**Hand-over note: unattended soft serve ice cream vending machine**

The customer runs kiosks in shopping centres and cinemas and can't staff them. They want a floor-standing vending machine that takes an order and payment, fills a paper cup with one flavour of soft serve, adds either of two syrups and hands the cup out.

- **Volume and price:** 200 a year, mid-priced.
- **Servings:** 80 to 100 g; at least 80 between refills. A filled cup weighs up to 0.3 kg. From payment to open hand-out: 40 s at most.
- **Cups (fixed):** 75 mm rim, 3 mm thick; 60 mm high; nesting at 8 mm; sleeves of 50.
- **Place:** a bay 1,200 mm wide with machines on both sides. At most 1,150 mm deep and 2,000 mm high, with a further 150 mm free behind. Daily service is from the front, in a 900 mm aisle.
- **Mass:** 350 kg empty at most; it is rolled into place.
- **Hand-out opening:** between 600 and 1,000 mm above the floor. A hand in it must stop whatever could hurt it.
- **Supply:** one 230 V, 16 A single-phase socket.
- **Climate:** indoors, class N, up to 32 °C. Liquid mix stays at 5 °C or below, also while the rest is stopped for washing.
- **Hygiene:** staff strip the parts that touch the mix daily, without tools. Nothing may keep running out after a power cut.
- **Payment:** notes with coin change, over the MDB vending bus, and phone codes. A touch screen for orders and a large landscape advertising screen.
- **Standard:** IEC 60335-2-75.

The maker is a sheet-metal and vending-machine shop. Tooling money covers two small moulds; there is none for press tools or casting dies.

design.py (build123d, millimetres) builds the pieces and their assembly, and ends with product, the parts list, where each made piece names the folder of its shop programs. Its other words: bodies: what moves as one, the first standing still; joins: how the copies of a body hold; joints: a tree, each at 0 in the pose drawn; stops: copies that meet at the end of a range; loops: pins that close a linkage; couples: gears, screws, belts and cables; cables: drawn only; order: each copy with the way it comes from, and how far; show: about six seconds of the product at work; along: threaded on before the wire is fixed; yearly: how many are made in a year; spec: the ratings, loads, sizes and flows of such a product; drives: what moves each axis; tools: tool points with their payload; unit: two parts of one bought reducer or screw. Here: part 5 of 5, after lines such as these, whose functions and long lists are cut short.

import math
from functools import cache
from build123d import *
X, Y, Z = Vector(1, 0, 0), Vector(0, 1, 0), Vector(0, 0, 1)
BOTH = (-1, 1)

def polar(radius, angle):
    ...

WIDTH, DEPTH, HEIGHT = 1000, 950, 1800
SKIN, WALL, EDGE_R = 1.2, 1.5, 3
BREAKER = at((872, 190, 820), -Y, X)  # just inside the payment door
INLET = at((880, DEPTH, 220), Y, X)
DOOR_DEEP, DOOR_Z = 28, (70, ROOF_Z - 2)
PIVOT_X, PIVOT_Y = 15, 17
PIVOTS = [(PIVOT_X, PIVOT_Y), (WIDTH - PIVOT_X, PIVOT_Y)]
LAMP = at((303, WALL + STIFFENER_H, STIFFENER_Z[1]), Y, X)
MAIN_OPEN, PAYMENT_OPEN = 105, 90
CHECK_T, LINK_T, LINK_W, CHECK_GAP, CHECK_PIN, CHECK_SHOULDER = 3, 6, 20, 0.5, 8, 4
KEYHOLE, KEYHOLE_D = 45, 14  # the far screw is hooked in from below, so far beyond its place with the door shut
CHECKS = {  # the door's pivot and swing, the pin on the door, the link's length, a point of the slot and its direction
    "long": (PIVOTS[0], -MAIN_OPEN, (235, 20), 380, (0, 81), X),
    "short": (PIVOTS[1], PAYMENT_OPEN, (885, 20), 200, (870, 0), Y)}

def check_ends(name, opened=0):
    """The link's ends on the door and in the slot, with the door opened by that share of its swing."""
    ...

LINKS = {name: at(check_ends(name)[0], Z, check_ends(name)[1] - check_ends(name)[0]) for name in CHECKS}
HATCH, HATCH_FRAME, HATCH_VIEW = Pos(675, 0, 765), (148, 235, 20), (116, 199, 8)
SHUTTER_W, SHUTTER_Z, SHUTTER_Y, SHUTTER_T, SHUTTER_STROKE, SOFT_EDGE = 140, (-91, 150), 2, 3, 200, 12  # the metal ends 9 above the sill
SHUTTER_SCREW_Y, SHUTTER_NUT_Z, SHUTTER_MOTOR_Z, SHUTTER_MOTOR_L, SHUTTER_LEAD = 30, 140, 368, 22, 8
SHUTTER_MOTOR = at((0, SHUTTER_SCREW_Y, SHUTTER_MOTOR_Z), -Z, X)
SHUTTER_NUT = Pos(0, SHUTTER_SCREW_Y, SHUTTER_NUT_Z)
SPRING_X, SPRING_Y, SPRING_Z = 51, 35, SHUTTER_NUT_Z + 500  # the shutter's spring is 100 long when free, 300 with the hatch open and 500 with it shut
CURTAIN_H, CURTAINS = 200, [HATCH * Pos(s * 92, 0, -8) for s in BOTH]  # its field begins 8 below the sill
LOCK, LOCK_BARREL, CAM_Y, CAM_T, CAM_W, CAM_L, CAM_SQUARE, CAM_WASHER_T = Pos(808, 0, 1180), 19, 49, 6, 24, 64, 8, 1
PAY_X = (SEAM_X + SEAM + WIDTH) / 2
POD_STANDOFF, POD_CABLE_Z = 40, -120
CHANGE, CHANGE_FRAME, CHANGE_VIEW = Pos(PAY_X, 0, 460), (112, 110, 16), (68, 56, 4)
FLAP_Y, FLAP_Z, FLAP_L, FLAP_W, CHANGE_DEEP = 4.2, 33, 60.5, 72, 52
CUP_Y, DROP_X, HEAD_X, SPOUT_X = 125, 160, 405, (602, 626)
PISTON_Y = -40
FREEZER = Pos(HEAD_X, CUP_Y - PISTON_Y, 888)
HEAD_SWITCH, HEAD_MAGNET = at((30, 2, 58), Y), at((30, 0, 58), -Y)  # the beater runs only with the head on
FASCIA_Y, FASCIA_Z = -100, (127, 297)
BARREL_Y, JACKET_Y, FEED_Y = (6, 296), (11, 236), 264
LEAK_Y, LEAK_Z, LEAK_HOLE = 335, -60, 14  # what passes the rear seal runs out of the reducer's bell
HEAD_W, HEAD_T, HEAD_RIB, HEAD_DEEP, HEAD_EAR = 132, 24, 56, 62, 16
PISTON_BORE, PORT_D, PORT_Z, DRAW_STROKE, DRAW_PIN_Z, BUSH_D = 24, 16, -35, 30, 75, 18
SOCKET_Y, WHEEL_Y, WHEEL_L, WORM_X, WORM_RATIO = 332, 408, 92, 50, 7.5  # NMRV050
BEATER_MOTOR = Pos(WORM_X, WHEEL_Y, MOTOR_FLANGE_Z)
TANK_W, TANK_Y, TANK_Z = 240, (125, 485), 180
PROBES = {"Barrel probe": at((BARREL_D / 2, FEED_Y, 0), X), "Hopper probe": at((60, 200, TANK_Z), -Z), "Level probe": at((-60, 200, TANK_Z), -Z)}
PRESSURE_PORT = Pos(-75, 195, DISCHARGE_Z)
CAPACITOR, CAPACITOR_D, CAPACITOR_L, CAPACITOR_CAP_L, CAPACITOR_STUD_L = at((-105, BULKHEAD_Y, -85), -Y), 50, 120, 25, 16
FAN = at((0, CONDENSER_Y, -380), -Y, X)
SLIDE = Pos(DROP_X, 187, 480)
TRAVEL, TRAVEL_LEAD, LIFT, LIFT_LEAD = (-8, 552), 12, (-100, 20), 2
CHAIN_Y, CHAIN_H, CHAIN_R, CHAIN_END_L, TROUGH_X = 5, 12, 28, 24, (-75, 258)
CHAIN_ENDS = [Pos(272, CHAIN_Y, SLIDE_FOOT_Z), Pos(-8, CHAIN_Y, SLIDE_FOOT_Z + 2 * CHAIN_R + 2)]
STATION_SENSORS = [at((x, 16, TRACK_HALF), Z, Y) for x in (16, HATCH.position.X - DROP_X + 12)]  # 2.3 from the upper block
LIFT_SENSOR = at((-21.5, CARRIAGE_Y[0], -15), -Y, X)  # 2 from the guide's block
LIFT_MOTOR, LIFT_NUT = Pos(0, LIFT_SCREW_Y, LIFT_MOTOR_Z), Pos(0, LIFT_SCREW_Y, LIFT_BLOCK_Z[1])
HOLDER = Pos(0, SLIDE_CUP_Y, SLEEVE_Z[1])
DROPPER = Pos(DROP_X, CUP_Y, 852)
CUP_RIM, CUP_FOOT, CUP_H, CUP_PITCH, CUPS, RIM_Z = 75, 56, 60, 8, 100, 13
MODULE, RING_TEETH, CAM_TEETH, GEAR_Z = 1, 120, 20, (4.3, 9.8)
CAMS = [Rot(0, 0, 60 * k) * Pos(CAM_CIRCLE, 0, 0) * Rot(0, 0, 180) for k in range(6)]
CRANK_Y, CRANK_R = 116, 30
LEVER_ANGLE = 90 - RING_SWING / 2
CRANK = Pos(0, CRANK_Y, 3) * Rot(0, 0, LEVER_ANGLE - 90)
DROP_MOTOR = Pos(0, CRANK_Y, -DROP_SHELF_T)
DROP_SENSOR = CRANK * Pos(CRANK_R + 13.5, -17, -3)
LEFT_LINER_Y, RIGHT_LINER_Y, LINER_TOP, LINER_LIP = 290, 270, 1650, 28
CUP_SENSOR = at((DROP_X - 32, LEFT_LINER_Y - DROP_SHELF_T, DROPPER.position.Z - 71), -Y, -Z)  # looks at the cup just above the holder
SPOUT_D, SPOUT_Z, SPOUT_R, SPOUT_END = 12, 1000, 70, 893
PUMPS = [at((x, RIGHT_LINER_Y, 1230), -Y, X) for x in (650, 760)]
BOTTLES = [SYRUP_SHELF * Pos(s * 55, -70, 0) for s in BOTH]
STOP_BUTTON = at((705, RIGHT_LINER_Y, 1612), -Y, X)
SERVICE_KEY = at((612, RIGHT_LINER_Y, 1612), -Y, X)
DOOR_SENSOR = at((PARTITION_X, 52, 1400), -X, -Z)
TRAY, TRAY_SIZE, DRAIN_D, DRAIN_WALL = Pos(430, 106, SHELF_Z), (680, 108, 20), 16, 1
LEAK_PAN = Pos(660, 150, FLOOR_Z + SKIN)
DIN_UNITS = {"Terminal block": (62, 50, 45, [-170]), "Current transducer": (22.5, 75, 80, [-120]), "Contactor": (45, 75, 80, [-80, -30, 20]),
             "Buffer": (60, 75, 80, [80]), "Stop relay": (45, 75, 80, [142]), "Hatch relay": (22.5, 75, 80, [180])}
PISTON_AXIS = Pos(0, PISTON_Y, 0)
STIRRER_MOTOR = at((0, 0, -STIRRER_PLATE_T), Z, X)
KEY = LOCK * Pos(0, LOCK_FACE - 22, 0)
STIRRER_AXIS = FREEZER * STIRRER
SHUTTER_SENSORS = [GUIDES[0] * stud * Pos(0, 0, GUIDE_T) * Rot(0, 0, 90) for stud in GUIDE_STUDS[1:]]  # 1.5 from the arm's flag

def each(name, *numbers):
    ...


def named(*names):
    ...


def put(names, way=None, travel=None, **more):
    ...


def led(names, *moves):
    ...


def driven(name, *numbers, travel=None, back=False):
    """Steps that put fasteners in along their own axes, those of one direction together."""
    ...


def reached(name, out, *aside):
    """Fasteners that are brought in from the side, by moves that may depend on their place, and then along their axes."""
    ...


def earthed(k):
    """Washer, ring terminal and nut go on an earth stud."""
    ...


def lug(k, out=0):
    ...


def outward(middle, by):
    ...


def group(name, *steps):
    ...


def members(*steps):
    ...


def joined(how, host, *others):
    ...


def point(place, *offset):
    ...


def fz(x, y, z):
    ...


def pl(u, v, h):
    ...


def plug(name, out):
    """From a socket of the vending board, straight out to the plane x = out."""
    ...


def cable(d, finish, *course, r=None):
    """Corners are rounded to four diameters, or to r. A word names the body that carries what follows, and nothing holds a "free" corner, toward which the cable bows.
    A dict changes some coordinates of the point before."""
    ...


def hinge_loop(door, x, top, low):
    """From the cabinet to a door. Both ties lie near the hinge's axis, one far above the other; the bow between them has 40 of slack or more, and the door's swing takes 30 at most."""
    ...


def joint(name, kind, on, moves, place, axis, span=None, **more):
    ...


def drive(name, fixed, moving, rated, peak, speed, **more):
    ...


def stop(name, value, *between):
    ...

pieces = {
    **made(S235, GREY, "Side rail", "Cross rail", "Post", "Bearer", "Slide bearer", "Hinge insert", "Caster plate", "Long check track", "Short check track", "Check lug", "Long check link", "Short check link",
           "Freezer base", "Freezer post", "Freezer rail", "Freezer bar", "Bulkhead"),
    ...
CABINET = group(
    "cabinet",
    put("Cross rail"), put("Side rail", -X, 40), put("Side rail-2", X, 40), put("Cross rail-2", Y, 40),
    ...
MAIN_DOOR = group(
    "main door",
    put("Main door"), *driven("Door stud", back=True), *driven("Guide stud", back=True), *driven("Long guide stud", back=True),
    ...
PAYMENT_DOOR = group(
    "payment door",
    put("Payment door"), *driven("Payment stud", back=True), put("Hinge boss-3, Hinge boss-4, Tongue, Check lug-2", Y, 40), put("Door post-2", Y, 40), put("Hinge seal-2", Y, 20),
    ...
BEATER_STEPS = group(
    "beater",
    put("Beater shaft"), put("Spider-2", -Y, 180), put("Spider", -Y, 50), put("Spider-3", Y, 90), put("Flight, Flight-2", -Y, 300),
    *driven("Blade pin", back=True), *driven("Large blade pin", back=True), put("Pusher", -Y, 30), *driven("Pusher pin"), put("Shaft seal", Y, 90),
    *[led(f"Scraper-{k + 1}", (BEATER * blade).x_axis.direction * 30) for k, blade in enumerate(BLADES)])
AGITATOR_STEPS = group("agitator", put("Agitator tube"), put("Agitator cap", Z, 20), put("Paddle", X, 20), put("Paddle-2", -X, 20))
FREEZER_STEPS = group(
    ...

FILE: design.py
    put(each("Freezer rail", 1, 2), Z, 30), group("compressor", put("Compressor"), put("Service valve, Pressure switch", Z, 50)), put("@compressor", Z, 950),
    group("hopper compressor", put("Hopper compressor"), put("Service valve-2", Z, 50)), put("@hopper compressor", Z, 950), *driven("Compressor nut"), led("Discharge pipe", Z * 20, X * -85, Y * 650),
    group("barrel", put("Barrel"), put("Front flange", -Y, 20), put("Spiral", Y, 270), put("Jacket", Y, 300), put("Jacket ring", Y, 70),
          put("Feed pipe", Z, 15), put("Rear flange", Y, 15), put("Inlet pipe", -X, 20), put("Expansion valve", -X, 20)),
    put("@barrel", -Y, 320), put("Suction pipe", X, 100), put("Liquid pipe", -Z, 15),
    group("drive", put("Drive socket"), put("Shaft key", X, 10), put("Reducer, Worm wheel, Worm", Y, 160), put("Socket washer", Y, 10), *driven("Socket screw"), put("Reducer cap", Y, 25),
          put("Beater motor, Beater rotor", -Z, 50), *reached("Motor bolt", 18, outward(HEAD_X + WORM_X, 120))),
    put("@drive", Y, 500), *reached("Drive bolt", 27, outward(HEAD_X, 160)), led("Small discharge pipe", Z * 20, X * 200),
    group("hopper", put("Tank"), put("Tank end", -Y, 20), put("Tank end-2", Y, 20), put("Hopper coil", -Z, 20), put("Expansion valve-2", -Z, 20), put("Link pipe", Y, 20),
          put("Freezer top", Z, 20), group("standpipe", put("Stirrer foot"), *driven("Stirrer stud", back=True), put("Standpipe", Z, 20)), put("@standpipe", -Z, 250),
          put("Stirrer bush", Z, 60), put("Level probe", Z, 260), *driven("Probe nut", travel=35),
          group("stirrer", put("Stirrer plate"), put("Stirrer motor, Stirrer motor shaft", -Z, 20), *driven("Stirrer motor screw"), put("Stirrer shaft", Z, 20), *driven("Stirrer set screw")),
          put("@stirrer", -Z, 310), *driven("Stirrer nut")),
    put("@hopper", Z, 800), *driven("Top screw"),
    group("condenser", put("Condenser"), put(each("Drier", 1, 2), -Y, 20), put("Fan, Fan wheel", -Y, 20), *driven("Fan screw")),
    put("@condenser", Y, 200), *driven("Condenser screw"), put("Duct seal", Y, 20),
    put("Barrel probe", X, 20), put("Hopper probe", -Z, 20), put("Head switch", -Y, 40),
    put("Barrel foam", in_place="poured"), put("Hopper foam", in_place="poured"),  # each into a split jig that is lined with foil and comes off after curing; the foil stays as its vapour skin
    led("Run capacitor", -Y * 35, -X * 150), *driven("Capacitor nut"),
    put("Freezer side", -X, 20), put("Freezer side-2", X, 20), put("Cable bush-2", -X, 15), put("Cable bush-3", X, 15),
    group("freezer front", group("welded front", put("Freezer front"), put("Nose", -Y, 20)), put("@welded front"),
          put("Small bush", Y, 15), put("Cable bush", -Y, 15)),
    put("@freezer front", -Y, 110), *driven("Side screw"), *driven("Head stud", back=True, travel=20),
    BEATER_STEPS, put("@beater", -Y, 380), put("Clevis, Clevis-2", -Y, 20), *driven("Clevis bolt"),
    group("actuator", put("Draw actuator, Push rod"), *driven("Draw pin")), put("@actuator", -Y, 90), *driven("Eye bolt"), *driven("Eye nut"),
    group("fascia", put("Fascia"), put("Touch panel, Freezer display", -Y, 35), *driven("Panel screw")), put("@fascia", -Y, 200), *driven("Fascia screw"),
    group("head", put("Head"), put("Beater bush, Head magnet", Y, 20), put("Head ring", Y, 10), put("Star nozzle", Z, 165),
          group("piston", put("Piston"), *driven("Piston ring", 1, back=True, travel=12), *driven("Piston ring", 2, travel=110)), put("@piston", Z, 150)),
    put("@head", -Y, 60), put(each("Hand nut", 1, 2, 3, 4), -Y, 30),
    AGITATOR_STEPS, put("@agitator", Z, 250),
    group("feed tube", put("Feed tube"), *driven("Feed ring", back=True, travel=15)), put("@feed tube", Z, 240),
    group("lid", put("Lid"), put("Lid cap", Z, 50), put("Lid knob", Z, 15)), put("@lid", Z, 20))
CARRIAGE_STEPS = [
    put("Carriage", -Y, 20), group("chain bracket", put("Chain bracket"), put("Chain end-2", Z, 20), *driven("Chain screw", 3, 4)), put("@chain bracket", Y, 50), *driven("Chain bracket screw"),
    *driven("Block screw"), *driven("Nut block screw"), put("Lift rail", -Y, 20), *driven("Lift rail screw"), put("Lift guide", Z, 90),
    *driven("Lift stop"), put("Lift switch", -Y, 20), *driven("Lift sensor screw"), put("Lift bracket", -Y, 20), *driven("Lift bracket screw"), *driven("Lift pad", back=True),
    put("Lift block", -Y, 20), *driven("Lift block screw"), put("Lift motor, Lift spindle, Lift nut", -Y, 50), *driven("Lift motor screw"), *driven("Lift nut screw"),
    group("sleeve", put("Sleeve"), *driven("Holder nut"), put("Cup holder", Z, 20), *driven("Holder screw")), put("@sleeve", -Y, 80), *driven("Sleeve screw")]
SLIDE_STEPS = group(
    "slide",
    put("Track"), put(each("Travel rail", 1, 2), -Y, 20), *driven("Rail screw"), put(each("Travel block", 1, 2), -X, 90),
    group("screw", put("Travel screw, Travel nut"), put("Nut block", -X, 110), *driven("Travel nut screw")), put("@screw", -Y, 50),
    put("End plate", -X, 40), put("End plate-2", X, 20), *driven("End screw"), *driven("End pad", back=True, travel=4),
    put("Bearing outer, Bearing inner", -X, 30), put("Bearing outer-2, Bearing inner-2", X, 15), *driven("Bearing nut", travel=22), put("Bearing cap", -X, 25),
    put("Coupling", -X, 20), put(each("Motor spacer", 1, 2, 3, 4), -X, 20), put("Travel motor, Travel rotor", -X, 25), *driven("Travel motor screw"), *driven("Coupling screw"),
    put(each("Station switch", 1, 2), Z, 10), *driven("Station sensor screw"), *CARRIAGE_STEPS,
    *[step for k in (1, 2) for step in (group(f"foot {k}", put(f"Track foot-{k}"), put(each("Foot rib", 2 * k - 1, 2 * k), Y, 60)), put(f"@foot {k}", Y, 40))], *driven("Foot screw"),
    put("Drip cover", Z, 240), *driven("Cover screw"))
DROPPER_STEPS = group(
    "dropper",
    put("Drop shelf"), put("Drop motor, Drop motor shaft", -Z, 20), *driven("Drop motor screw"), put("Crank switch", Z, 10), put("Cup sensor", -Y, 10), *driven("Drop sensor screw"),
    group("crank", put("Crank"), *driven("Crank pin")), put("@crank", Z, 20), *driven("Crank set screw"),
    put("Dropper base", Z, 60), put("Drop ring", Z, 30), put(each("Drop cam", 1, 2, 3, 4, 5, 6), Z, 30), put("Dropper cover", Z, 40), *driven("Dropper screw", travel=45),
    put("Cup tube", Z, 25), put("Cup", Z, 900), put("Cups", Z, 900))
RIGHT_LINER_STEPS = group(
    "right liner",
    put("Right liner"), put(each("Cable bush", 5, 6), -Y, 15),
    group("spouts", put("Spout plate"), put(each("Spout", 1, 2), -Y, 45), put(each("Spout tip", 1, 2), -Z, 20), put(each("Hose barb", 1, 2), Y, 15)),
    put("@spouts", -Y, 55), *driven("Spout screw"),
    put("Syrup pump, Pump rotor", -Y, 70), put("Syrup pump-2, Pump rotor-2", -Y, 70), *driven("Pump screw"), put("Syrup shelf", -Y, 20), *driven("Syrup shelf screw"),
    put("Stop button, Service key", -Y, 50), put(each("Button nut", 1, 2), Y, 50))
RAILED = [f"{name}-{k + 1}" for name, (*_, places) in DIN_UNITS.items() for k in range(len(places))]
ELECTRICS = group(
    "electrics",
    put("Electrical plate"), *driven("Board standoff", back=True), *driven("Guard nut"), *driven("Earth stud", 1, back=True), *earthed(1),
    put("Mains filter, 24 V supply, 12 V supply, Stepper driver-1, Stepper driver-2, Stepper driver-3, Computer, MDB adapter, DIN rail, Vending board", -X, 30),
    *driven("Unit screw"), *driven("Board screw"), put(RAILED, -X, 20), put(each("Guard pillar", 1, 2, 3, 4), -X, 15), put("Mains guard", -X, 100), *driven("Guard screw"))
order = [
    CABINET, put("@cabinet"), put(each("Caster", 1, 2, 3, 4), -Z, 20), *driven("Caster screw"), put("Cable bush-7", Z, 15), *earthed(2),
    ELECTRICS, led("@electrics", -X * 60, Y * 650), *driven("Plate nut"), put("Breaker", -Y, 200), *driven("Breaker screw"),
    group("left liner", put("Left liner"), put("Cable bush-4", -Y, 15)), led("@left liner", X * 60, Z * 16, -Y * 360), *reached("Liner nut", 80, Y * 700),
    RIGHT_LINER_STEPS, put("@right liner", -Y, 360), *driven("Liner screw"), put(each("Edge seal", 1, 2), -Y, 20), put("Door seal", -Y, 20),
    put("Door switch", -X, 20), *driven("Door switch screw"),
    FREEZER_STEPS, put("@freezer", Y, 950), *driven("Freezer bolt"),
    put("Chain end", Z, 20), *driven("Chain screw", 1, 2), SLIDE_STEPS, led("@slide", Z * 16, X * 30, -Y * 260), *reached("Foot bolt", 450, -Y * 300),
    group("drip tray", put("Drip tray"), put("Drain", -Z, 20), put("Drip grid", Z, 20)), led("@drip tray", Z * 17, -Y * 200), put("Waste canister, Leak pan", -Y, 250),
    put("Air filter", -Y, 720),
    DROPPER_STEPS, put("@dropper", -Y, 310), *reached("Drop shelf screw", 20, lambda p: Z * (785 - p.Z), -Y * 300), led("Tube stay", Z * 100, -Y * 300), *driven("Stay screw"),
    led(each("Syrup bottle", 1, 2), -Y * 8, Z * 45, -Y * 240),
    group("left bracket", put("Left hinge bracket"), put("Hinge pin", Z, 15)), put("@left bracket", -X, 110),
    group("right bracket", put("Right hinge bracket"), put("Hinge pin-3", Z, 15)), put("@right bracket", X, 110),
    *driven("Hinge bolt"), *driven("Hinge washer", travel=25),
    MAIN_DOOR, led("@main door", Z * 20, -Y * 120), PAYMENT_DOOR, led("@payment door", Z * 20, -Y * 120),
    group("left plate", put("Hinge plate"), put("Hinge pin-2", -Z, 15)), put("@left plate", Z, 30),
    group("right plate", put("Hinge plate-2"), put("Hinge pin-4", -Z, 15)), put("@right plate", Z, 30), *driven("Top bolt"),
    *[step for k, name in enumerate(CHECKS) for step in (
        group(f"{name} link", put(f"{name.title()} check link"), put(f"Check screw-{2 * k + 2}", Z, 12)),
        led(f"@{name} link", CHECKS[name][-1] * KEYHOLE, -Z * 12, Y * 960), led(f"Check screw-{2 * k + 1}", -Z * 12, Y * 960))],
    group("keys", put("Key, Key-2"), put("Key ring", in_place="opened")), put("@keys", -Y, 30),
    group("lower back", put("Lower back"), *driven("Earth stud", 5, back=True), *earthed(5), put("Mains inlet", Y, 35), *driven("Inlet screw")), put("@lower back", Y, 40),
    group("upper back", put("Upper back"), *driven("Earth stud", 6, back=True), *earthed(6)), put("@upper back", Y, 30), *driven("Back screw")]

moving = {
    "lock": named("Lock plug", "Lock cam", "Cam washer", "Cam screw"),
    "keys": named("Key", "Key-2", "Key ring"),
    "long check": named("Long check link", "Check screw", "Check screw-2"),
    "short check": named("Short check link", "Check screw-3", "Check screw-4"),
    "cup": named("Cup"),
    "shutter": named("Shutter", "Soft edge", "Shutter arm", "Shutter nut", *each("Shutter screw"), *each("Shutter nut screw")),
    "shutter spindle": named("Shutter spindle"),
    "flap": named("Change flap"),
    "beater": members(BEATER_STEPS) + named("Drive socket", "Shaft key", "Worm wheel", "Socket washer", "Socket screw"),
    "beater rotor": named("Beater rotor", "Worm"),
    "piston": named("Piston", "Push rod", "Draw pin", *each("Piston ring")),
    "stirrer": named("Stirrer motor shaft", "Stirrer shaft", "Stirrer set screw") + members(AGITATOR_STEPS),
    "fan": named("Fan wheel"),
    "travel screw": named("Travel screw", "Travel rotor", "Coupling", "Bearing nut", *each("Coupling screw"), *each("Bearing inner", 1, 2)),
    "lift": named("Lift guide", "Lift block", "Lift nut", "Sleeve", "Cup holder") + [c for n in ("Lift block screw", "Lift nut screw", "Sleeve screw", "Holder screw", "Holder nut") for c in each(n)],
    "lift spindle": named("Lift spindle"),
    "crank": named("Crank", "Crank pin", "Crank set screw", "Drop motor shaft"),
    "drop ring": named("Drop ring"),
    **{f"cam {k}": each("Drop cam", k) for k in range(1, 7)},
    **{f"pump {k}": each("Pump rotor", k) for k in (1, 2)}}
carried = lambda names: [n for n in names if not any(n in body for body in moving.values())]
bodies = {"cabinet": named("Post"), "main door": carried(members(MAIN_DOOR)), "payment door": carried(members(PAYMENT_DOOR)),
          "carriage": carried(members(*CARRIAGE_STEPS)) + named("Nut block", "Travel nut", *each("Travel nut screw"), *each("Travel block", 1, 2)), **moving}

# Welds are MIG on frames and hinges, spot welds on stiffeners and TIG on stainless.
# "solder" on the refrigerant circuits is a torch braze with silver alloy
# "glue" is bonding tape on bezels, strips, pads and the door magnet, epoxy on the head's magnet and switch, heat-conducting paste and foil tape on probes, and the poured foam's own grip
# Set screws, the head's studs, the bearing nut and the screws of socket, cam and carriage take threadlocker
joins = [
    *[j for k in (1, 2) for j in joined("weld", f"Side rail-{k}", *each("Cross rail", 1, 2), *each("Post", 2 * k - 1, 2 * k), *each("Caster plate", 2 * k - 1, 2 * k), "Floor")],
    *[j for k in (1, 2) for j in joined("weld", f"Side rail-{k + 2}", *each("Cross rail", 5, 6), *each("Post", 2 * k - 1, 2 * k), "Roof")],
    *[j for k in (1, 2) for j in joined("weld", f"Cross rail-{k + 2}", *each("Post", k, k + 2), *each("Bearer", 1, 2), *each("Slide bearer", 1, 2), "Shelf")],
    *[j for k in (1, 2, 3, 4) for j in joined("weld", f"Side rail-{k}", *each("Hinge insert", 2 * k - 1, 2 * k))],
    *[j for k in (1, 2) for j in joined("weld", f"Slide bearer-{k}", *each("Hinge insert", 2 * k + 7, 2 * k + 8))],
    *joined("weld", "Cross rail-5", "Frame strip"), *joined("weld", "Cross rail", "Frame strip-2", "Mullion"), *joined("weld", "Cross rail-3", "Mullion"),
    *joined("weld", "Floor", "Canister guide"), *joined("weld", "Shelf", "Chain trough"),
    *[j for k, door in ((1, "Main door"), (2, "Payment door")) for j in joined("weld", door, f"Door post-{k}") + joined("glue", f"Door post-{k}", f"Hinge seal-{k}")],
    *[j for k in (1, 2) for j in joined("glue", f"Frame strip-{k}", f"Edge seal-{k}") + joined("weld", f"Track foot-{k}", *each("Foot rib", 2 * k - 1, 2 * k))],
    *joined("weld", "Cross rail-5", "Long check track", "Short check track"), *joined("weld", "Main door", "Check lug", "Spring bracket"), *joined("weld", "Payment door", "Check lug-2"),
    *joined("weld", "Partition", "Shelf", "Cross rail-5", "Breaker bracket"),
    *joined("weld", "Left side", "Post-1", "Post-2"), *joined("weld", "Right side", "Post-3", "Post-4"),
    *joined("press", "Left side", *each("Liner stud")), *joined("press", "Right side", *each("Plate stud")),
    *joined("press", "Shelf", *each("Freezer nut")), *joined("glue", "Door seal", "Partition", "Mullion"),
    *[[f"Hinge pin-{k + 1}", host, "weld"] for k, host in enumerate(named("Left hinge bracket", "Hinge plate", "Right hinge bracket", "Hinge plate-2"))],
    *[[f"Hinge bush-{k}", f"Hinge boss-{k}", "press"] for k in (1, 2, 3, 4)],
    *[[f"Cable bush-{k + 1}", host, "snap"] for k, host in enumerate(named("Freezer front", "Freezer side", "Freezer side-2", "Left liner", "Right liner", "Right liner", "Shelf"))],
    *joined("snap", "Freezer front", "Small bush"), *joined("snap", "Pod bush", "Payment door", "Pod back"),
    *[[f"Earth stud-{k + 1}", host, "press"] for k, host in enumerate(named("Electrical plate", "Shelf", "Main door", "Payment door", "Lower back", "Upper back"))],
    *joined("weld", "Main door", *each("Hinge boss", 1, 2), *each("Stiffener", 1, 2)), *joined("press", "Main door", *each("Door stud"), *each("Guide stud"), *each("Long guide stud")),
    *joined("glue", "Main door", "Display bezel", "Window frame", "Hatch frame", "Window gasket", "Door magnet"), *joined("glue", "Window", *each("Window gasket", 1, 2)), *joined("glue", "Shutter", "Soft edge"),
    *joined("linked", "Key ring", "Key", "Key-2"),
    *joined("weld", "Payment door", *each("Hinge boss", 3, 4), "Tongue"), *joined("press", "Payment door", *each("Payment stud")), *joined("glue", "Payment door", "Scanner frame", "Change frame"),
    *joined("weld", "Pod back", "Pod band"), *joined("press", "Pod back", *each("Pod nut")), *joined("glue", "Touch screen", "Pod bezel"),
    *joined("weld", "Freezer base", *each("Freezer post", 1, 2, 3, 4, 5, 6)), *joined("press", "Freezer base", *each("Compressor stud")),
    *joined("weld", "Freezer rail", *each("Freezer post", 1, 2, 3)), *joined("weld", "Freezer rail-2", *each("Freezer post", 4, 5, 6)),
    *joined("weld", "Freezer bar", *each("Freezer post", 1, 4)), *joined("weld", "Bulkhead", *each("Freezer post", 2, 5)),
    *joined("weld", "Barrel", "Front flange", "Rear flange", "Jacket ring", "Feed pipe"), *joined("weld", "Jacket", "Front flange", "Jacket ring"),
    *joined("solder", "Barrel", "Spiral"), *joined("solder", "Jacket", "Inlet pipe", "Suction pipe"), *joined("solder", "Expansion valve", "Inlet pipe", "Liquid pipe"),
    *joined("solder", "Compressor", "Discharge pipe", "Suction pipe", "Service valve", "Pressure switch"),
    *joined("solder", "Hopper compressor", "Small discharge pipe", "Hopper coil", "Service valve-2"), *joined("glue", "Condenser", "Duct seal"),
    *joined("solder", "Condenser", "Discharge pipe", "Small discharge pipe", "Drier", "Drier-2"), *joined("solder", "Drier", "Liquid pipe"),
    *joined("solder", "Expansion valve-2", "Hopper coil", "Link pipe"), *joined("solder", "Drier-2", "Link pipe"), *joined("solder", "Tank", "Hopper coil"),
    *joined("weld", "Tank", "Tank end", "Tank end-2", "Freezer top", "Feed pipe", "Standpipe"),
    *joined("weld", "Standpipe", "Stirrer foot"), *joined("press", "Stirrer foot", *each("Stirrer stud")), *joined("press", "Standpipe", "Stirrer bush"),
    *joined("weld", "Agitator tube", "Agitator cap", *each("Paddle", 1, 2)), *joined("rests", "Stirrer shaft", "Agitator cap"),
    *joined("glue", "Jacket", "Barrel foam"), *joined("glue", "Barrel", "Barrel probe"), *joined("glue", "Tank", "Hopper foam", "Hopper probe"),
    *joined("weld", "Freezer front", "Nose"), *joined("glue", "Front flange", "Head switch"), *joined("glue", "Head", "Head magnet"), *joined("glue", "Touch panel", "Freezer display"),
    *joined("snap", "Reducer", "Reducer cap"), *joined("press", "Beater shaft", "Shaft seal"), *joined("weld", "Beater shaft", *each("Spider", 1, 2, 3)),
    *[j for k in (1, 2) for j in joined("weld", f"Flight-{k}", *each("Spider", 1, 2, 3))], *joined("press", "Beater shaft", *each("Blade pin"), *each("Large blade pin"), "Pusher pin"),
    *joined("press", "Head", "Beater bush"), *joined("rests", "Head", "Star nozzle"), *joined("glue", "Push rod", "Draw pin"),
    *joined("rests", "Feed pipe", "Feed tube"), *joined("rests", "Freezer top", "Lid"), *joined("press", "Lid", "Lid cap"),
    *[j for k in (1, 2) for j in joined("glue", f"End plate-{k}", *each("End pad", 2 * k - 1, 2 * k)) + joined("press", f"End plate-{k}", f"Bearing outer-{k}")],
    *joined("press", "Travel screw", *each("Bearing inner", 1, 2)),
    *joined("glue", "Lift bracket", *each("Lift pad")), *joined("press", "Sleeve", *each("Holder nut")), *joined("press", "Crank", "Crank pin"),
    *joined("rests", "Dropper cover", "Cup tube"), *joined("weld", "Spout plate", *each("Spout", 1, 2)), *[j for k in (1, 2) for j in joined("weld", f"Spout-{k}", f"Spout tip-{k}", f"Hose barb-{k}")],
    *joined("rests", "Syrup shelf", *each("Syrup bottle", 1, 2)), *joined("weld", "Drip tray", "Drain"), *joined("rests", "Shelf", "Drip tray"),
    *joined("rests", "Drip tray", "Drip grid"), *joined("rests", "Floor", "Waste canister", "Leak pan", "Air filter"),
    *joined("press", "Electrical plate", *each("Board standoff"), *each("Guard nut")), *joined("snap", "DIN rail", *RAILED)]

FLAP_OPEN = 54.5
CUP_FREE, CUP_FALL = 100, point(DROPPER, 0, 0, RIM_Z + 3 - CUP_H).Z - point(SLIDE * HOLDER, 0, 0, 7).Z
joints = [
    joint("travel", "slide", "cabinet", "carriage", point(SLIDE), X, TRAVEL, after={"cup drop": CUP_FREE, "cup": CUP_FALL}),
    joint("travel screw", "hinge", "cabinet", "travel screw", point(SLIDE), X),
    joint("lift", "slide", "carriage", "lift", point(SLIDE * LIFT_NUT), Z, LIFT, after={"cup drop": CUP_FREE, "cup": CUP_FALL}),
    joint("lift spindle", "hinge", "carriage", "lift spindle", point(SLIDE * LIFT_MOTOR), Z),
    joint("cup drop", "hinge", "cabinet", "crank", point(DROPPER * CRANK), Z),
    joint("drop ring", "hinge", "cabinet", "drop ring", point(DROPPER, 0, 0, sum(GEAR_Z) / 2), Z),
    *[joint(f"cam {k + 1}", "hinge", "cabinet", f"cam {k + 1}", point(DROPPER * c, 0, 0, sum(GEAR_Z) / 2), Z) for k, c in enumerate(CAMS)],
    joint("cup", "slide", "lift", "cup", point(DROPPER), -Z, (0, CUP_FALL), after={"cup drop": CUP_FREE}, holds_by="load"),  # it lies on the cams' ledges and then falls freely
    joint("draw", "slide", "cabinet", "piston", point(FREEZER * PISTON_AXIS), Z, (0, DRAW_STROKE)),
    joint("beater", "hinge", "cabinet", "beater", fz(0, WHEEL_Y, 0), Y),
    joint("beater rotor", "hinge", "cabinet", "beater rotor", point(FREEZER * BEATER_MOTOR), Z),
    joint("stirrer", "hinge", "cabinet", "stirrer", point(STIRRER_AXIS), Z),
    joint("fan", "hinge", "cabinet", "fan", point(FREEZER * FAN, 0, 0, 50), -Y),  # it blows through the condenser and out of the back
    *[joint(f"syrup {k + 1}", "hinge", "cabinet", f"pump {k + 1}", point(q), Y) for k, q in enumerate(PUMPS)],
    joint("main door", "hinge", "cabinet", "main door", (*PIVOTS[0], DOOR_Z[0]), -Z, (0, MAIN_OPEN), after={"payment door": PAYMENT_OPEN}, holds_by="hand"),
    joint("payment door", "hinge", "cabinet", "payment door", (*PIVOTS[1], DOOR_Z[0]), Z, (0, PAYMENT_OPEN), holds_by="hand"),
    *[joint(f"{name} check", "hinge", door, f"{name} check", point(LINKS[name]), Z) for name, door in zip(CHECKS, ("main door", "payment door"))],
    joint("lock", "hinge", "main door", "lock", point(LOCK), -Y, (0, 90), holds_by=named("Lock plug", "Lock")),
    joint("key", "slide", "lock", "keys", point(KEY), -Y, (0, 30), loose=True),
    joint("shutter", "slide", "main door", "shutter", point(HATCH * SHUTTER_NUT), Z, (0, SHUTTER_STROKE)),
    joint("shutter spindle", "hinge", "main door", "shutter spindle", point(HATCH * SHUTTER_MOTOR), Z),
    joint("flap", "hinge", "payment door", "flap", point(CHANGE, 0, FLAP_Y, FLAP_Z), X, (0, FLAP_OPEN), holds_by="hand")]

# Supply rails
#   230 V 16 A: inlet, breaker (30 mA, just inside the payment door), filter, terminal block; 3 x 2.5 mm2; earth wires to the studs of plate, cabinet, doors and back panels
#     contactor 1: beater motor, 4.5 A, through the current transducer; contactor 2: compressor, 5.5 A; contactor 3: hopper compressor, 1.2 A; 3 x 1.5 mm2 each
#     the run capacitor lies between the compressor's run and start terminals, 2 x 1.5 mm2; the other mains motors carry theirs, or a starter, in their own boxes
#     fan, 0.6 A: from the second poles of contactors 2 and 3 side by side, so it runs with either compressor. The pressure switch lies in the coil lead of contactor 2
#   24 V 14.6 A from the 24 V supply, through the buffer: vending board, sensors, lamp, freezer controller, both safety relays, coil of contactor 3
#     payment socket: RS-232 and 24 V to the MDB adapter, whose bus takes note reader and coin hopper
#   24 V 10 A through the stop relay. Its two input channels, 20 mA each, run in series through stop button, door switch, head switch and the buffer's mains contact
#     instant contact 1, VM: switches on the board for drop motor, stirrer and two syrup pumps, 0.5 A each, and for the coils of contactors 1 and 2
#     instant contact 2, then the hatch relay: drivers 1 to 3 for travel 2.8 A, lift 1.7 A and shutter 1 A. The light curtain drops that relay, so a hand in the hatch stops all three
#     delayed contact, VD: bridge on the board for the draw actuator, 1 A (2.1 A peak), through the freezer loom. When VM goes, the board shuts the valve:
#       2 s and 100 J at most, of the 3 s that VD stays and the 1 kJ that the buffer holds after a power cut
#     the service key bridges the door switch alone and drops the hatch relay: with the head on, the panel's keys then work beater and valve to prime, drain and wash
#   12 V 8.5 A from the 12 V supply: computer, and through it display and touch screen; 5 V from the computer's USB socket: code scanner
# Inputs of the board: station, lift, crank, cup and shutter switches, light curtain, VM, and two lines of the freezer controller, which signal its calls and keys in pulses
# Inputs of the freezer controller: barrel, hopper and level probes, and the beater's current, by which it cuts the compressor out when the ice cream is stiff
# Each cable is drawn as one jacket for all its cores, and without the ties that hold it to the sheet at each corner
POWER, SIGNAL, WIRE, EARTH, HOSE = "black rubber", "light grey plastic", "dark grey plastic", "#9ac23a plastic", "white silicone"
DC, SAFETY = "red plastic", "yellow plastic"
PANEL_Y = FASCIA_Y + 25
FIXED_END, MOVING_END = (SLIDE * end * Pos(0, 0, CHAIN_H / 2) for end in CHAIN_ENDS)
cables = [
    cable(9, POWER, point(INLET, 0, 0, -28), dict(y=860), dict(z=440), dict(y=160), point(BREAKER, 8, -65, 30)),
    cable(9, POWER, point(BREAKER, 8, 65, 30), dict(z=960), dict(y=760), pl(40, -120, 18), pl(40, 25, 18)),
    cable(5, POWER, pl(60, 75, 18), pl(60, 165, 18), pl(125, 165, 18), pl(125, 125, 18)),
    cable(3, EARTH, lug(1), lug(1, 28), pl(177, 75, 15)),
    cable(3, EARTH, lug(2), lug(2, 48), dict(z=980), pl(160, -30, 30), pl(160, 75, 30)),
    cable(3, EARTH, lug(5), lug(5, 25), (925, 900, 900), (925, 880, 1010), pl(140, -45, 28), pl(140, 75, 28)),
    cable(3, EARTH, lug(6), lug(6, 25), (925, 790, 1062), pl(120, -18, 30), pl(120, 75, 30)),
    cable(3, EARTH, pl(160, 125, 30), pl(160, 150, 30), pl(160, 185, 70), dict(z=1750), dict(y=340), dict(x=89), *hinge_loop("main door", 89, 1750, 1340), dict(y=PIVOT_Y, z=1500), lug(3, 12), lug(3)),
    cable(3, EARTH, pl(140, 125, 30), pl(140, 150, 30), pl(140, 185, 60), dict(z=1690), dict(x=928, y=700, z=1730), *hinge_loop("payment door", 928, 1730, 1450), dict(y=PIVOT_Y, z=1550), lug(4, 16), lug(4)),
    cable(4, POWER, pl(140, 125, 15), pl(140, 192.5, 15)),
    cable(4, POWER, pl(152, 125, 15), pl(152, 180, 15), pl(360, 180, 15), pl(360, 201.5, 15)),
    *[cable(4, POWER, pl(u, v, h), pl(u, 162, h), pl(to, 162, 35), pl(to, 137.5, 35)) for u, v, h, to in ((176, 125, 25, 232), (248, 137.5, 35, 282), (298, 137.5, 35, 332))],
    *[cable(4, colour, pl(u, 62.5, 45), pl(u, 35, 45), pl(to, 35, 45), pl(to, 62.5, 45)) for colour, u, to in ((POWER, 240, 207), (POWER, 330, 296), (DC, 462, 500))],
    cable(5, DC, pl(242.5, 215, 18), pl(315, 215, 45), pl(315, 175, 45), pl(385, 175, 45), pl(385, 137.5, 45)),
    cable(5, DC, pl(400, 137.5, 44), pl(400, 435, 44), pl(332, 435, 44), pl(332, 479, 44), plug("supply", 0)[0]),
    cable(4, DC, pl(420, 137.5, 30), pl(420, 165, 30), pl(454, 165, 30), pl(454, 137.5, 30)),
    cable(5, DC, *plug("stop", 928.8), pl(444, 460, 48), pl(460, 410, 48), pl(460, 137.5, 48)),
    cable(4, DC, pl(500, 137.5, 15), pl(500, 334, 15), pl(440, 334, 15), pl(440, 352.5, 15)),
    *[cable(4, DC, pl(u - 30, 352.5, 15), pl(u - 30, 334, 15), pl(u - 140, 334, 15), pl(u - 140, 352.5, 15)) for u in (420, 260)],
    cable(4, "orange plastic", pl(335.5, 270, 18), pl(280, 270, 42), pl(280, 400, 42), pl(180, 400, 42), pl(180, 465, 25)),
    *[cable(3, WIRE, *plug("steppers", 910.8), pl(u, 460, 66), pl(u, 460, 20), pl(u, 427.5, 20)) for u in (100, 260, 424)],
    cable(4, WIRE, *plug("computer", 935), pl(260, 562, 42), pl(205, 562, 25)),
    cable(4, SIGNAL, *plug("payment", 926.8), pl(394, 528, 50), pl(262, 528, 50), pl(262, 528, 25)),
    *[cable(3, WIRE, *plug("coils", 921.8), pl(410, 445, 55), pl(u, 400, 55), pl(u, 137.5, 55)) for u in (240, 300, 340)],

    cable(7, POWER, pl(200, 62.5, 30), dict(z=918), dict(y=775), fz(120, 610, 30), fz(120, 610, 140), fz(120, 280, 140), fz(120, 280, -150)),
    cable(7, POWER, pl(280, 62.5, 12), dict(z=918), dict(y=795), fz(108, 630, 30), fz(108, 630, 128), fz(108, 145, 128), fz(108, 145, -230), fz(-1, 145, -230)),
    cable(7, POWER, point(FREEZER * CAPACITOR, 0, 0, CAPACITOR_L), dict(y=310), dict(z=738), fz(-20, 145, -150), fz(-20, 145, -218)),
    cable(5, POWER, pl(300, 62.5, 22), dict(z=898), dict(y=795), fz(120, 630, 10), fz(120, 630, -266)),
    cable(6, POWER, pl(340, 62.5, 38), dict(z=898), dict(y=775), fz(130, 610, 10), fz(130, 500, 10), fz(130, 500, -450), fz(60, 500, -450)),
    cable(6, SIGNAL, *plug("freezer", 850), dict(z=908), dict(y=785), fz(134, 620, 20), fz(134, 620, 140), fz(134, 88, 140), fz(104, 88, 196), fz(104, PANEL_Y, 196)),
    cable(3, WIRE, pl(200, 62.5, 56), dict(z=925), dict(y=785), fz(143, 620, 37), fz(143, 620, 128), fz(143, 76, 128), fz(143, 76, 208), fz(108, 76, 208), fz(108, PANEL_Y, 208)),
    cable(3, WIRE, pl(280, 62.5, 52), dict(z=908), dict(y=802), fz(-75, 637, 20), fz(-75, 637, -135), fz(-75, 195, -135), point(FREEZER * PRESSURE_PORT, 0, 0, 60)),
    cable(4, SAFETY, pl(480, 62.5, 20), dict(z=908), dict(x=835), dict(y=768), fz(72, 603, 20), fz(72, 603, 125), fz(72, 240, 125), fz(30, 130, 105), fz(30, 44, 105), fz(30, 44, 58),
          point(FREEZER * HEAD_SWITCH, 0, 0, 30), r=12),
    cable(4, POWER, *plug("stirrer", 860), dict(z=891), dict(y=785), fz(0, 620, 3), fz(0, 620, 88), point(STIRRER_AXIS * STIRRER_MOTOR, 0, 17, -46)),

    cable(4, POWER, fz(60, PANEL_Y, 190), fz(60, -8, 190), fz(18, -8, 190)),
    cable(3, WIRE, point(FREEZER * PROBES["Barrel probe"], 0, 0, 30), fz(96, FEED_Y, 0), fz(96, FEED_Y, 122), fz(96, 76, 122), fz(90, 76, 192), fz(90, PANEL_Y, 192)),
    cable(3, WIRE, point(FREEZER * PROBES["Hopper probe"], 0, 0, 30), fz(60, 200, 136), fz(60, 86, 136), fz(100, 86, 186), fz(100, PANEL_Y, 186)),
    cable(3, WIRE, point(FREEZER * PROBES["Level probe"], 0, 0, 30), fz(-60, 200, 136), fz(-60, 80, 136), fz(-60, 80, 210), fz(96, 80, 210), fz(96, PANEL_Y, 210)),

    cable(6, POWER, pl(80, 360, 27), dict(x=790), dict(z=1692), dict(y=360), dict(x=45), dict(z=720), dict(y=SLIDE.position.Y), dict(z=508.2)),
    cable(3, WIRE, *plug("slide", 896.8), pl(260, 478, 80), pl(260, 360, 80), pl(260, 360, 110)),  # the lift switch's three cores, which go on in the lift motor's jacket
    cable(6, POWER, pl(260, 360, 27), dict(x=776), dict(y=360), dict(z=404), dict(y=192), dict(x=690, z=358), point(FIXED_END, CHAIN_END_L / 2, 0, 0)),
    # The drag chain, with that cable in it: 400 long, its bend rolls along the trough at half the carriage's speed, from x 121 to 401. It is drawn as a round cable whose bend stays put
    cable(9, POWER, point(FIXED_END, CHAIN_END_L / 2, 0, 0), dict(x=97), dict(z=MOVING_END.position.Z), "carriage", point(MOVING_END, CHAIN_END_L / 2, 0, 0), r=CHAIN_R),
    cable(5, POWER, "carriage", point(MOVING_END, CHAIN_END_L / 2, 0, 0), dict(x=207), dict(y=128), dict(x=181.2)),
    cable(3, WIRE, "carriage", point(SLIDE * LIFT_SENSOR, 0, -8, 3), dict(z=437.5), dict(x=114, y=150), dict(y=138, z=412), dict(x=139)),
    cable(4, WIRE, *plug("slide", 800), dict(y=330), dict(z=410), dict(y=232), dict(x=770, z=541), dict(x=745, y=197), dict(x=700), point(SLIDE * STATION_SENSORS[1], 0, -8, 3)),
    cable(3, WIRE, point(SLIDE * STATION_SENSORS[1], 0, 22, 3), point(SLIDE * STATION_SENSORS[0], 0, -8, 3)),
    cable(5, SIGNAL, *plug("dropper", 890), dict(z=1716), dict(y=345), dict(x=60), dict(z=736), dict(y=241), dict(x=DROP_X), point(DROPPER * DROP_MOTOR, 0, 0, -59)),
    cable(3, WIRE, point(DROPPER * DROP_MOTOR, -17, 0, -45), dict(x=100), dict(y=284, z=781), point(CUP_SENSOR, 0, -8, 3)),
    cable(3, WIRE, point(DROPPER * DROP_SENSOR, 0, -8, 3), dict(x=192, y=185), dict(x=246), dict(z=800), dict(x=215), dict(y=241), dict(x=177)),
    *[cable(4, POWER, *plug("syrup", 866), dict(z=1230), dict(x=q.position.X), point(q, 0, 0, -60)) for q in PUMPS],
    *[cable(4, SAFETY, pl(480, 137.5, h), dict(z=z), dict(x=q.position.X), point(q, 0, 0, -42)) for q, h, z in ((STOP_BUTTON, 56, 1612), (SERVICE_KEY, 46, 1626))],
    *[cable(2, SAFETY, pl(480, 137.5, 34 - 2 * s), dict(z=1680 + 2 * s), dict(x=816), dict(y=120 - 2 * s), dict(z=1400 + 2 * s), point(DOOR_SENSOR, -2 * s, -8, 3)) for s in BOTH],

    cable(8, SIGNAL, *plug("door", 876), dict(z=1728), dict(y=318), dict(x=38), *hinge_loop("main door", 38, 1728, 1306), dict(z=1256), dict(x=780), dict(y=16, z=1120), dict(z=1068)),
    cable(4, SAFETY, pl(500, 137.5, 45), dict(z=1704), dict(x=300), dict(y=296), dict(x=50), *hinge_loop("main door", 50, 1704, 1300), dict(z=1268), dict(x=791), dict(y=14, z=1220), dict(z=1068)),
    cable(5, POWER, pl(420, 360, 27), dict(x=826), dict(y=420), dict(z=1740), dict(y=375), dict(x=340), dict(y=306, z=1716), dict(x=60), *hinge_loop("main door", 60, 1716, 1314),
          dict(z=1279), dict(x=600), dict(x=675, y=34), dict(z=1200), point(HATCH * SHUTTER_MOTOR, 0, 0, -SHUTTER_MOTOR_L)),
    cable(7, POWER, pl(170, 575, 20), dict(z=1740), dict(y=330), dict(x=72), *hinge_loop("main door", 72, 1740, 1360), dict(z=1314), dict(x=137)),
    *[cable(2, colour, "main door", (800 - s * 3, 28, 1068), dict(z=1110), point(LAMP, 455, s * 3, 8), point(LAMP, 225, s * 3, 6)) for s, colour in zip(BOTH, (DC, "black plastic"))],
    # The shutter's tension spring, 0.6 x 8 x 100 with 140 coils, stainless steel, 0.02 N/mm. It is drawn as a round cable
    cable(8, "steel", "main door", point(HATCH, SPRING_X, SPRING_Y, SPRING_Z), "shutter", point(HATCH, SPRING_X, SPRING_Y, SHUTTER_NUT_Z)),
    cable(3, WIRE, "main door", (773, 14.5, 1068), dict(z=1085), point(SHUTTER_SENSORS[1], 0, -8, 3)),
    cable(3, WIRE, "main door", (775, 14.5, 992), dict(z=885), point(SHUTTER_SENSORS[0], 0, -8, 3)),
    cable(3, WIRE, "main door", (780, 28, 992), (780, 28, 930), (767, 28, 890), point(CURTAINS[1], 0, 28, CURTAIN_H / 2 + 2)),
    cable(3, WIRE, "main door", (800, 28, 992), (800, 28, 610), (583, 28, 610), point(CURTAINS[0], 0, 28, -CURTAIN_H / 2 - 2)),
    cable(7, POWER, pl(100, 575, 31.8), dict(z=1725), *hinge_loop("payment door", 945, 1725, 1430), (901, 45, 1368), (901, -POD_STANDOFF - WALL, 1368)),
    cable(6, SIGNAL, pl(262, 550, 21.8), dict(z=1712), *hinge_loop("payment door", 955, 1712, 1240), dict(z=1113)),
    cable(4, SIGNAL, pl(70, 575, 12.8), dict(z=1720), *hinge_loop("payment door", 964, 1720, 1240), dict(z=1190), dict(x=971, z=1140), dict(z=870), dict(x=949)),
    cable(5, SIGNAL, "payment door", (PAY_X, 84, 928), (PAY_X, 84, 710)),

    *[cable(6, HOSE, point(b, 0, 0, 10), dict(z=1625), dict(y=115), dict(z=1300), dict(y=254), point(q, 0, 42, 16)) for b, q in zip(BOTTLES, PUMPS)],
    *[cable(6, HOSE, point(q, 0, -42, 16), dict(y=235, z=1150), dict(x=705 + s * 6), dict(y=345), dict(x=x, z=SPOUT_Z), dict(y=RIGHT_LINER_Y + 33)) for q, x, s in zip(PUMPS, SPOUT_X, BOTH)],
    cable(DRAIN_D, HOSE, point(TRAY, 0, 0, -15), dict(z=300)),
    cable(10, HOSE, fz(0, LEAK_Y, LEAK_Z - 8), dict(z=285), (LEAK_PAN.position.X, 330, 250), point(LEAK_PAN, 0, 0, 110), point(LEAK_PAN, 0, 0, 40))]

STATIONS = {"head": HEAD_X - DROP_X, "syrup": SPOUT_X[0] - DROP_X, "hatch": HATCH.position.X - DROP_X}
product = {
    "name": "Soft serve vending robot",
    "yearly": 200,
    "pieces": pieces,
    "bodies": bodies,
    "joins": joins,
    "joints": joints,
    "stops": [stop("travel", TRAVEL[0], "Carriage", "End pad"), stop("travel", TRAVEL[1], "Carriage", "End pad-3"),
              stop("lift", LIFT[0], "Lift block", "Lift pad"), stop("lift", LIFT[1], "Lift guide", "Lift stop"),
              stop("shutter", 0, "Soft edge", "Shutter stop"), stop("shutter", SHUTTER_STROKE, "Shutter", "Shutter stop-2"),
              stop("cup", 0, "Cup", "Cups"), stop("cup", CUP_FALL, "Cup", "Cup holder"), stop("draw", DRAW_STROKE, "Push rod", "Draw actuator"),
              stop("main door", 0, "Main door", "Door seal"), stop("main door", MAIN_OPEN, "Check screw-2", "Long check track"),
              stop("payment door", 0, "Payment door", "Door seal"), stop("payment door", PAYMENT_OPEN, "Check screw-4", "Short check track"),
              stop("flap", 0, "Change flap", "Payment door"), stop("flap", FLAP_OPEN, "Change flap", "Change cup")],
    "loops": [{"between": ["drop ring", "crank"], "type": "slot", "at": list(point(DROPPER * CRANK, CRANK_R, 0, 12)), "axis": [0, 0, 1], "along": [*polar(1, LEVER_ANGLE), 0]},
              *[{"between": ["cabinet", f"{name} check"], "type": "slot", "at": list(check_ends(name)[1] + Z * (LINK_T + 2)), "axis": [0, 0, 1], "along": list(CHECKS[name][-1])} for name in CHECKS]],
    "couples": [
        {"follows": "travel screw", "drive": "travel", "ratio": -360 / TRAVEL_LEAD, "between": named("Travel screw", "Travel nut"), "unit": True},
        {"follows": "lift spindle", "drive": "lift", "ratio": -360 / LIFT_LEAD, "between": named("Lift spindle", "Lift nut"), "unit": True},
        {"follows": "shutter spindle", "drive": "shutter", "ratio": -360 / SHUTTER_LEAD, "between": named("Shutter spindle", "Shutter nut"), "unit": True},
        {"follows": "beater rotor", "drive": "beater", "ratio": WORM_RATIO, "between": named("Worm", "Worm wheel"), "unit": True},
        *[{"follows": f"cam {k}", "drive": "drop ring", "ratio": RING_TEETH / CAM_TEETH, "between": named(f"Drop cam-{k}", "Drop ring")} for k in range(1, 7)]],
    "drives": [
        drive("travel", "Travel motor", "Travel rotor", 150, 300, 100), drive("lift", "Lift motor", "Lift spindle", 100, 300, 25),
        drive("shutter", "Shutter motor", "Shutter spindle", 15, 50, 50), drive("cup drop", "Drop motor", "Drop motor shaft", 1, 2.5, 360),
        drive("draw", "Draw actuator", "Push rod", 300, 400, 15), drive("beater", "Beater motor", "Beater rotor", 32, 60, 1120),
        drive("stirrer", "Stirrer motor", "Stirrer motor shaft", 1, 2.5, 360), drive("fan", "Fan", "Fan wheel", 0.25, 0.4, 14700),
        *[drive(f"syrup {k}", f"Syrup pump-{k}", f"Pump rotor-{k}", 0.4, 0.8, 600) for k in (1, 2)]],
    "tools": [{"on": "Cup holder-1", "at": list(point(SLIDE * HOLDER, 0, 0, 30)), "payload_kg": 0.3}],
    "cables": cables,
    "order": order,
    "show": [
        {"move": {"cup drop": CUP_FREE}, "seconds": 0.3},
        {"move": {"cup drop": 360, "cup": CUP_FALL}, "seconds": 0.7},
        {"move": {"travel": STATIONS["head"], "stirrer": 180}, "seconds": 0.9},
        {"move": {"lift": 10, "draw": DRAW_STROKE, "beater": 360, "fan": 360}, "seconds": 0.5},
        {"move": {"lift": -60, "beater": 1080, "stirrer": 360, "fan": 1080}, "seconds": 1, "steady": True},
        {"move": {"draw": 0}, "seconds": 0.3},
        {"move": {"travel": STATIONS["syrup"]}, "seconds": 0.7},
        {"move": {"lift": -20, "syrup 1": 360}, "seconds": 0.4},
        {"move": {"travel": SPOUT_X[1] - DROP_X, "syrup 2": 360}, "seconds": 0.4},
        {"move": {"travel": STATIONS["hatch"], "lift": -40}, "seconds": 0.4},
        {"move": {"shutter": SHUTTER_STROKE}, "seconds": 0.8},
        {"light": True, "seconds": 0.6}],
    "spec": {"size": [None, None, HEIGHT], "grams": 285000,
             "volts": 230, "watts": 2500,
             "flows": [{"of": "ice cream mix", "bar": 0.5, "in": list(fz(0, FEED_Y, TANK_Z + 20)), "out": list(fz(0, PISTON_Y, -HEAD_W / 2)),
                        "open": {"draw": DRAW_STROKE}, "shut": {"draw": 0}, "bore": 4}]}}
